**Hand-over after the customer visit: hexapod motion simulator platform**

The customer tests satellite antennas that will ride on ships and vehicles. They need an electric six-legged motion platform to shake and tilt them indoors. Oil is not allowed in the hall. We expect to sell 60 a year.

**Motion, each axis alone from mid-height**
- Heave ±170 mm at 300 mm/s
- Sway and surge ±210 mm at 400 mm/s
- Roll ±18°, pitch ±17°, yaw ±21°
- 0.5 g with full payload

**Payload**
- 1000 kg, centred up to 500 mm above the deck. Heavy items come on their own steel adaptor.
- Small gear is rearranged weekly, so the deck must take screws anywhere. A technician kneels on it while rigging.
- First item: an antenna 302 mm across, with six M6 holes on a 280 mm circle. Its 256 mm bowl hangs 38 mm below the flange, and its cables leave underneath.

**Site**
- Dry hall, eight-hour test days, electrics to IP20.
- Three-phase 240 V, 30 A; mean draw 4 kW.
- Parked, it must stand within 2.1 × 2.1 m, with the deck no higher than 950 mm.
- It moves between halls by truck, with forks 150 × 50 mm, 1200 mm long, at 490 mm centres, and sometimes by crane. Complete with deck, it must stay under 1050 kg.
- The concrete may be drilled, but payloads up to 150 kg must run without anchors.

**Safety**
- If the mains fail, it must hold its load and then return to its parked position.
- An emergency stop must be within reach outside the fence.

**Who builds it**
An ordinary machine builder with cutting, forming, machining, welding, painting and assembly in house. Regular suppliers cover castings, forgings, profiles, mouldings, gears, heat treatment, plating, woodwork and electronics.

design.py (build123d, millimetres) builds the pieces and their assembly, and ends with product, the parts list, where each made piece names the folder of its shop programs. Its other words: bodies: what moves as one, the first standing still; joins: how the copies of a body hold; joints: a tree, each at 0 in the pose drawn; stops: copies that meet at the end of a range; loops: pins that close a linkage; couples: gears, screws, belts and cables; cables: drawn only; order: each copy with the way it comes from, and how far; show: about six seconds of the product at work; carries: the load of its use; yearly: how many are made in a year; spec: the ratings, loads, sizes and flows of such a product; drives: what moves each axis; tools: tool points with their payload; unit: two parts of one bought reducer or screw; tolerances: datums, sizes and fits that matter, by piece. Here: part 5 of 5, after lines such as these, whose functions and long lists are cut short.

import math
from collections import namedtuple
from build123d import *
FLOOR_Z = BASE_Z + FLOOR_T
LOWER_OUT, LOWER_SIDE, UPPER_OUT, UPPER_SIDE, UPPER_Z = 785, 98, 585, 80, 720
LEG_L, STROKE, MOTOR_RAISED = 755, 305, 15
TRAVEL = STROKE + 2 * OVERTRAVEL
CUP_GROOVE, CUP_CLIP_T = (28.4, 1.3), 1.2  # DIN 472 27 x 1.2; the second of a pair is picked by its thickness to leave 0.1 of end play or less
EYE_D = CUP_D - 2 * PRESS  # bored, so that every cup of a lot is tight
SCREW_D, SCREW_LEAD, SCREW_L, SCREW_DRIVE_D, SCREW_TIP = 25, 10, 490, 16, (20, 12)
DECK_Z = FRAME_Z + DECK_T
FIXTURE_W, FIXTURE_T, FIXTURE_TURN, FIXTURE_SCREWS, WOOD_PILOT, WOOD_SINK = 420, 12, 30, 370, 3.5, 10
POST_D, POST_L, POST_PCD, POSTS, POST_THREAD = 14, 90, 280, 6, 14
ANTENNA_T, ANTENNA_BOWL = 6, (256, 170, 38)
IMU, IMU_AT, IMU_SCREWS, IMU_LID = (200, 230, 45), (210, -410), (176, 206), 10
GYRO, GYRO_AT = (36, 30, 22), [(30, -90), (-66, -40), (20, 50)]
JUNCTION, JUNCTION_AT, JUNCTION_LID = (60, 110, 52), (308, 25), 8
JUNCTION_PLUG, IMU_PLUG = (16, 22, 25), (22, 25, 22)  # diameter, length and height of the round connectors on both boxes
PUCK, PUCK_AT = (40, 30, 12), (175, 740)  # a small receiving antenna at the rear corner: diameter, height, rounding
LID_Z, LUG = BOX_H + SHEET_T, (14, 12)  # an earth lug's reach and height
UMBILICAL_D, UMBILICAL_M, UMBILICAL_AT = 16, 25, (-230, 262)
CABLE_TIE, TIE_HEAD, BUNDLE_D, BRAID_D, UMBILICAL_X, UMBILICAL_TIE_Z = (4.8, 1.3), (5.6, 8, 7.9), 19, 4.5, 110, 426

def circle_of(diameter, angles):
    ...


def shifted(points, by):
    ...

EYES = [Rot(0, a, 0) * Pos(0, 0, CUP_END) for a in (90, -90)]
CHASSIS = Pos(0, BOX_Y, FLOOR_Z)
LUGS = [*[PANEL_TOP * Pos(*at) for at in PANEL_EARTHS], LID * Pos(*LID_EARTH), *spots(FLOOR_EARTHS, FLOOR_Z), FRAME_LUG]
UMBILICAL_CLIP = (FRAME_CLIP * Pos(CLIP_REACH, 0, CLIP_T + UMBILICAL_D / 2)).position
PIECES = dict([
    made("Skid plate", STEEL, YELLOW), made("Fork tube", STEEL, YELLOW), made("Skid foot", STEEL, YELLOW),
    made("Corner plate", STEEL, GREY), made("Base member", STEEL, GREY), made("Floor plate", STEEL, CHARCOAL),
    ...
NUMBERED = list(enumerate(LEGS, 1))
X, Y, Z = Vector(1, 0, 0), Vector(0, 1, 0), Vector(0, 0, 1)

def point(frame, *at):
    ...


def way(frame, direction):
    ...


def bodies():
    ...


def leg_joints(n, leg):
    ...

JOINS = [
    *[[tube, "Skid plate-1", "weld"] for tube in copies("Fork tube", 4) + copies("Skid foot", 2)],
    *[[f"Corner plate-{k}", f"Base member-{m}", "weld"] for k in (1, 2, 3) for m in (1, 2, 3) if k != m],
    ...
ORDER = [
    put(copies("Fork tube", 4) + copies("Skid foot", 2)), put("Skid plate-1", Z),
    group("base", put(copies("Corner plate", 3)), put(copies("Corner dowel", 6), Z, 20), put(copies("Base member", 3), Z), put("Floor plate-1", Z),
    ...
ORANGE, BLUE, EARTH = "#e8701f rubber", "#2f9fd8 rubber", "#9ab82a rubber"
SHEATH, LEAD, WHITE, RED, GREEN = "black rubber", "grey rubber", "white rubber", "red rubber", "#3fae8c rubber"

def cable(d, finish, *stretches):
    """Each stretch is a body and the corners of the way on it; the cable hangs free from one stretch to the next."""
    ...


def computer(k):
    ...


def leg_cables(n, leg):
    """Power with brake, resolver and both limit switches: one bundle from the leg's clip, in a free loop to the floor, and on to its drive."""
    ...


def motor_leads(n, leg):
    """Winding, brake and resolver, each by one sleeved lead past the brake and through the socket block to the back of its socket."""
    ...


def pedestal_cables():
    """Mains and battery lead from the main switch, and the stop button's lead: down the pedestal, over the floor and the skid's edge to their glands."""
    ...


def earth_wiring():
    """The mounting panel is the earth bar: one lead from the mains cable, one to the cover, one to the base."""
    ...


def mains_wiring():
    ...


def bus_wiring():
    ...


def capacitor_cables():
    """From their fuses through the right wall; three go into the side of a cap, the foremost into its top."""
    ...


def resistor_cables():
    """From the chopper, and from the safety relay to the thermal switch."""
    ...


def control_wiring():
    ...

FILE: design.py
def deck_cables():
    def lying(d, finish, *points):
        return cable(d, finish, ("platform", [(p[0], p[1], DECK_Z + (p[2] if len(p) > 2 else d / 2)) for p in points]))

    (hole_y, hole_z), imu_x, (box_x, box_y), bowl = UMBILICAL_AT, IMU_AT[0] - IMU[0] / 2, JUNCTION_AT, FIXTURE_T + POST_L - 10
    laid = [point(CHASSIS, *p) for p in (computer(2), (*computer(2)[:2], hole_z), (320, hole_y, hole_z))]
    clip, floor_lug, frame_lug = UMBILICAL_CLIP, *[point(place, 0, *LUG) for place in LUGS[-2:]]
    laid += [(270, -290, 200), (90, -530, FLOOR_Z + 55), (-90, -350, FLOOR_Z + 75), *[(UMBILICAL_X, clip.Y, z) for z in (FLOOR_Z + 10, UMBILICAL_TIE_Z)]]
    braid = [floor_lug, floor_lug + Z * 40, (70, -500, FLOOR_Z + 75), (-90, -320, FLOOR_Z + 75)]
    braid += [(UMBILICAL_X - (UMBILICAL_D + BRAID_D) / 2, clip.Y, z) for z in (FLOOR_Z + 70, UMBILICAL_TIE_Z)]
    hung = [(UMBILICAL_X, clip.Y, clip.Z - 100), (UMBILICAL_X, clip.Y, clip.Z), (-75, clip.Y, clip.Z), (-75, -510, 722), (50, -650, 722),
            (50, -650, DECK_Z + 25), (15, IMU_AT[1], DECK_Z + IMU_PLUG[2]), (imu_x - IMU_PLUG[1], IMU_AT[1], DECK_Z + IMU_PLUG[2])]
    gyros, gyro_z, imu_y = shifted(GYRO_AT, (IMU_AT[0] + GYRO[0] / 2 - 4, IMU_AT[1] + GYRO[1] / 2)), IMU[2] + GYRO[2] / 2, IMU_AT[1] + IMU[1] / 2
    rim = [(*p, bowl) for p in circle_of(ANTENNA_BOWL[0], (255, 230, 340, 0))]
    return [cable(UMBILICAL_D, ORANGE, ("base", laid), ("platform", hung)), cable(BRAID_D, "tin", ("base", braid), ("platform", [frame_lug - Z * 100, frame_lug])),
            lying(7, WHITE, rim[0], (-45, -200, 60), (-52, -320, 20), (-178, -400), (-338, -432), (-593, -387), (-690, -465)),
            lying(6, SHEATH, rim[1], (-124, -189, 25), (-294, -141, 16), (-508, -64), (-640, -5)),
            *[lying(2.5, colour, (imu_x, y - 489, 12), (75, y - 500, 8), (119, y - 624, 4), (33, y - 569, 3), (-51, y - 502), (-307, y - 468), (-469, y - 404, 10), (-748, y - 354))
              for colour, y in ((RED, 0), (GREEN, -6))],
            lying(4, WHITE, (imu_x, -440, 12), (60, -450, 6), (7, -600, 4), (-91, -590, -46), (-215, -580, 6), (-231, -482), (-242, -400, 10), (-242, -317), (-306, -110), (-500, -45), (-630, 12)),
            lying(6, SHEATH, (box_x, box_y - JUNCTION[1] / 2 - JUNCTION_PLUG[1], JUNCTION_PLUG[2]), (box_x, -90, 20), (435, -260, 10), (410, -360), (335, -290), (335, -130, 14), (450, -195), (525, -320),
                  (505, -435), (425, -465), (365, -380, 22), (IMU_AT[0] + IMU[0] / 2, -380, 22)),
            *[lying(2.5, colour, (x, y, gyro_z), (x, imu_y + 30, gyro_z), (x, imu_y + 30, 22), (x, imu_y, 22)) for colour, (x, y) in zip((RED, WHITE, BLUE), gyros)],
            lying(14, ORANGE, rim[2], (195, -70, 75), (215, box_y + 10, 28), (box_x - JUNCTION[0] / 2, box_y + 10, 28)),
            lying(4, BLUE, (PUCK_AT[0], PUCK_AT[1] - PUCK[0] / 2, 6), (PUCK_AT[0], 640), (250, 430), (box_x + 4, 330), (box_x + 4, 130, 10), (box_x + 4, box_y + JUNCTION[1] / 2, 10)),
            lying(8, BLUE, rim[3], (215, 60, 40), (245, 215), (350, 280), (box_x + 15, 140, 25), (box_x + 15, box_y + JUNCTION[1] / 2, 25)),
            lying(14, ORANGE, (box_x - 12, box_y + JUNCTION[1] / 2, 30), (box_x - 12, 290, 25), (410, 220, 10), (410, box_y, 25), (box_x + JUNCTION[0] / 2, box_y, 25))]


# Rails: three phases of 208 to 240 V, 30 A (4 kW mean, 12 kW peak) come in by the inlet on the pedestal's main switch, and pass breaker, filter and two contactors to the rectifier.
#   The DC bus, 320 V and 40 A at its peak, runs by short 16 mm2 links to two fuse blocks, and every thinner lead begins at a fuse.
#   Each drive and the discharge relay: 20 A, 9 mm cable (2 x 2.5 mm2). The bus lamp: 1 A, 5 mm cable (2 x 0.5 mm2).
#   Four capacitors, insulated from the floor plate: 32 A at both ends of each 11 mm cable (2 x 4 mm2).
#   The braking resistor: the chopper's own fuse, and an 11 mm cable (3 x 2.5 mm2, heat-proof) whose third core earths the cage.
#   24 V 10 A comes from the power supply, behind the 6 A control breaker, through the charger.
#   When the mains fail, two batteries with a 40 A fuse between them take over, and park the platform through the rectifier's boost input.
#   Their plus passes the main switch's fourth pole, and the boost lead the fourth poles of both contactors.
#   Once the contactors drop, the discharge relay lays the bus on the braking resistor: under 60 V in 1 s, when the bus lamp goes out.
#   The safety relay feeds its coil, and its force-guided contact lies in the second contactor's coil lead, so the mains are on only while it is open.
# Earth: the mains cable's core has a lug of its own on the mounting panel, which is bolted on the tray; cover and base have their leads, the platform its braid,
#   and each motor a core of its power cable, whose pin is bonded to the socket's shell and so to the housing.
# Motors 1 to 6 (9 A, 26 A peak): servo drives 1, 2, 6, 3, 4, 5, by the orange 11 mm cables (4 x 1.5 mm2 and a pair for the brake).
# Brakes 1 to 6 (24 V 0.63 A): fused and switched on the interlock board, led by the grey 5 mm cables to the drives, and on by the motor cables.
# Resolvers and thermistors: the drives' feedback inputs, by the orange 8 mm cables.
# Limit switches: each has its own input on the drive and its own grey 4 mm lead; once the leg has stopped it bars torque toward its end.
#   The lower one also signals "parked", and its edge is the leg's home.
# Inside each motor the red lead feeds the winding and the white one the brake; the blue one is the resolver's, and the thermistor's pair is not drawn
# Stop circuit: the operator's stop button, fence gate and reset plug into the operator socket; the pedestal's button and the resistor's thermal switch lie in series.
#   All reach the two channels of the safety relay. Its instant output runs by the white 5 mm cables to each drive's stop input and on to the computer.
#   The drives then stop under power within 10 mm, and set their brakes.
#   After 0.3 s the relay opens both torque-off channels, which run from drive to drive as screened pairs, and drops both contactors, whose mirror contacts it watches.
#   The brakes' supply passes an auxiliary contact of each contactor.
# Fan, motion computer and each drive's logic: fused outputs of the board. Host: Ethernet socket to the computer, whose fieldbus runs from drive to drive.
# Test gear on the deck: the orange 16 mm umbilical from the computer, gripped by its gland and by a clip under the frame. Each gyro plugs into the inertial unit.
#   The white, black, red and green leads go over the deck's edge to a test rack, which is left out
CABLES = [*[c for n, leg in NUMBERED for c in leg_cables(n, leg) + motor_leads(n, leg)], *pedestal_cables(), *earth_wiring(), *mains_wiring(), *bus_wiring(),
          *capacitor_cables(), *resistor_cables(), *control_wiring(), *deck_cables()]



def strokes(surge=0, sway=0, heave=0, roll=0, pitch=0, yaw=0):
    """How far each leg is out for a pose, which is counted from the neutral height."""
    move = Pos(sway, surge, UPPER_Z + NEUTRAL + heave) * Rot(pitch, roll, yaw) * Pos(0, 0, -UPPER_Z)
    return {f"leg {n}": round(abs(((move * leg.top).position - leg.axis.position).length - LEG_L), 1) for n, leg in NUMBERED}


NEUTRAL = 218
POSES = [dict(heave=190), dict(roll=15, sway=100), dict(pitch=-19, surge=100), dict(yaw=23.3), dict(heave=-NEUTRAL)]

product = {
    "name": "Hexapod motion simulator platform",
    "yearly": 60,
    "pieces": PIECES,
    "bodies": bodies(),
    "joins": JOINS,
    "joints": [joint for n, leg in NUMBERED for joint in leg_joints(n, leg)],
    # the upper tilt hinges of legs 2 to 6, each by its two eyes
    "loops": [{"between": [f"upper cross {n}", "platform"], "at": (leg.top * eye).position, "axis": way(leg.top, X)} for n, leg in NUMBERED[1:] for eye in EYES],
    "couples": [couple for n, _ in NUMBERED for couple in (
        {"follows": f"ball screw {n}", "drive": f"leg {n}", "ratio": -360 / SCREW_LEAD, "between": [f"Ball screw-{n}", f"Ball nut-{n}"], "unit": True},
        {"follows": f"motor {n}", "drive": f"ball screw {n}", "between": [f"Motor pulley-{n}", f"Screw pulley-{n}"], "belt": f"Timing belt-{n}"})],
    "stops": [{"joint": f"leg {n}", "at": at, "between": [f"{striker}-{n}", f"{cushion}-{n}"]}
              for n, _ in NUMBERED for at, striker, cushion in ((0, "Striker ring", "End cushion"), (TRAVEL, "Piston", "Head cushion"))],
    # 6 mm of rod a motor turn at 85 %: 7.3 N m gives 6.5 kN and 3300 rpm 330 mm/s; of the 21 N m peak, 15.2 give 13.5 kN and the rest speeds up what turns.
    # In the worst pose of the working strokes 1158 kg, centred 610 above the deck, ask 6.1 kN at rest and 13.2 kN at 0.6 g; the 12 N m brake holds 12.6 kN.
    "drives": [{"joint": f"leg {n}", "by": [f"Motor stator-{n}", f"Motor rotor-{n}"], "rated": 6490, "peak": 13500, "speed": 330, "brake": True} for n, _ in NUMBERED],
    # Anchoring is compulsory for any payload over 200 kg: three M30 anchors through the corner plates, each pulled with up to 6 kN by the rated load at 0.6 g.
    # Loose, the rated load would lift the skid at 0.33 g; 200 kg, 610 above the deck, lift it at 1.1 g in the worst pose, and the antenna's test gear at 2.8 g.
    "tools": [{"on": "Deck-1", "at": [0, 0, DECK_Z], "payload_kg": 1000}],
    "carries": [{"on": ["Deck-1"], "newtons": 9810}],
    # the outer flanks of the circlip grooves set each cross's end play
    "tolerances": {f"{kind} yoke": {"features": [{"at": point(eye, (EYE_D + CUP_GROOVE[0]) / 4, 0, CUP_GROOVE[1]), "place": 0.03} for eye in EYES]}
                   for kind in ("Stud", "Flange", "Upper flange", "Rod")},
    "cables": CABLES,
    "order": ORDER,
    "show": [{"move": strokes(**pose), "seconds": 1.2} for pose in POSES],
    # All by estimate: 650 kg for the machine, 235 kg for the skid and 40 kg for the deck and test gear
    "spec": {"grams": 925000, "volts": 240, "watts": 4000, "ip": 20},
}
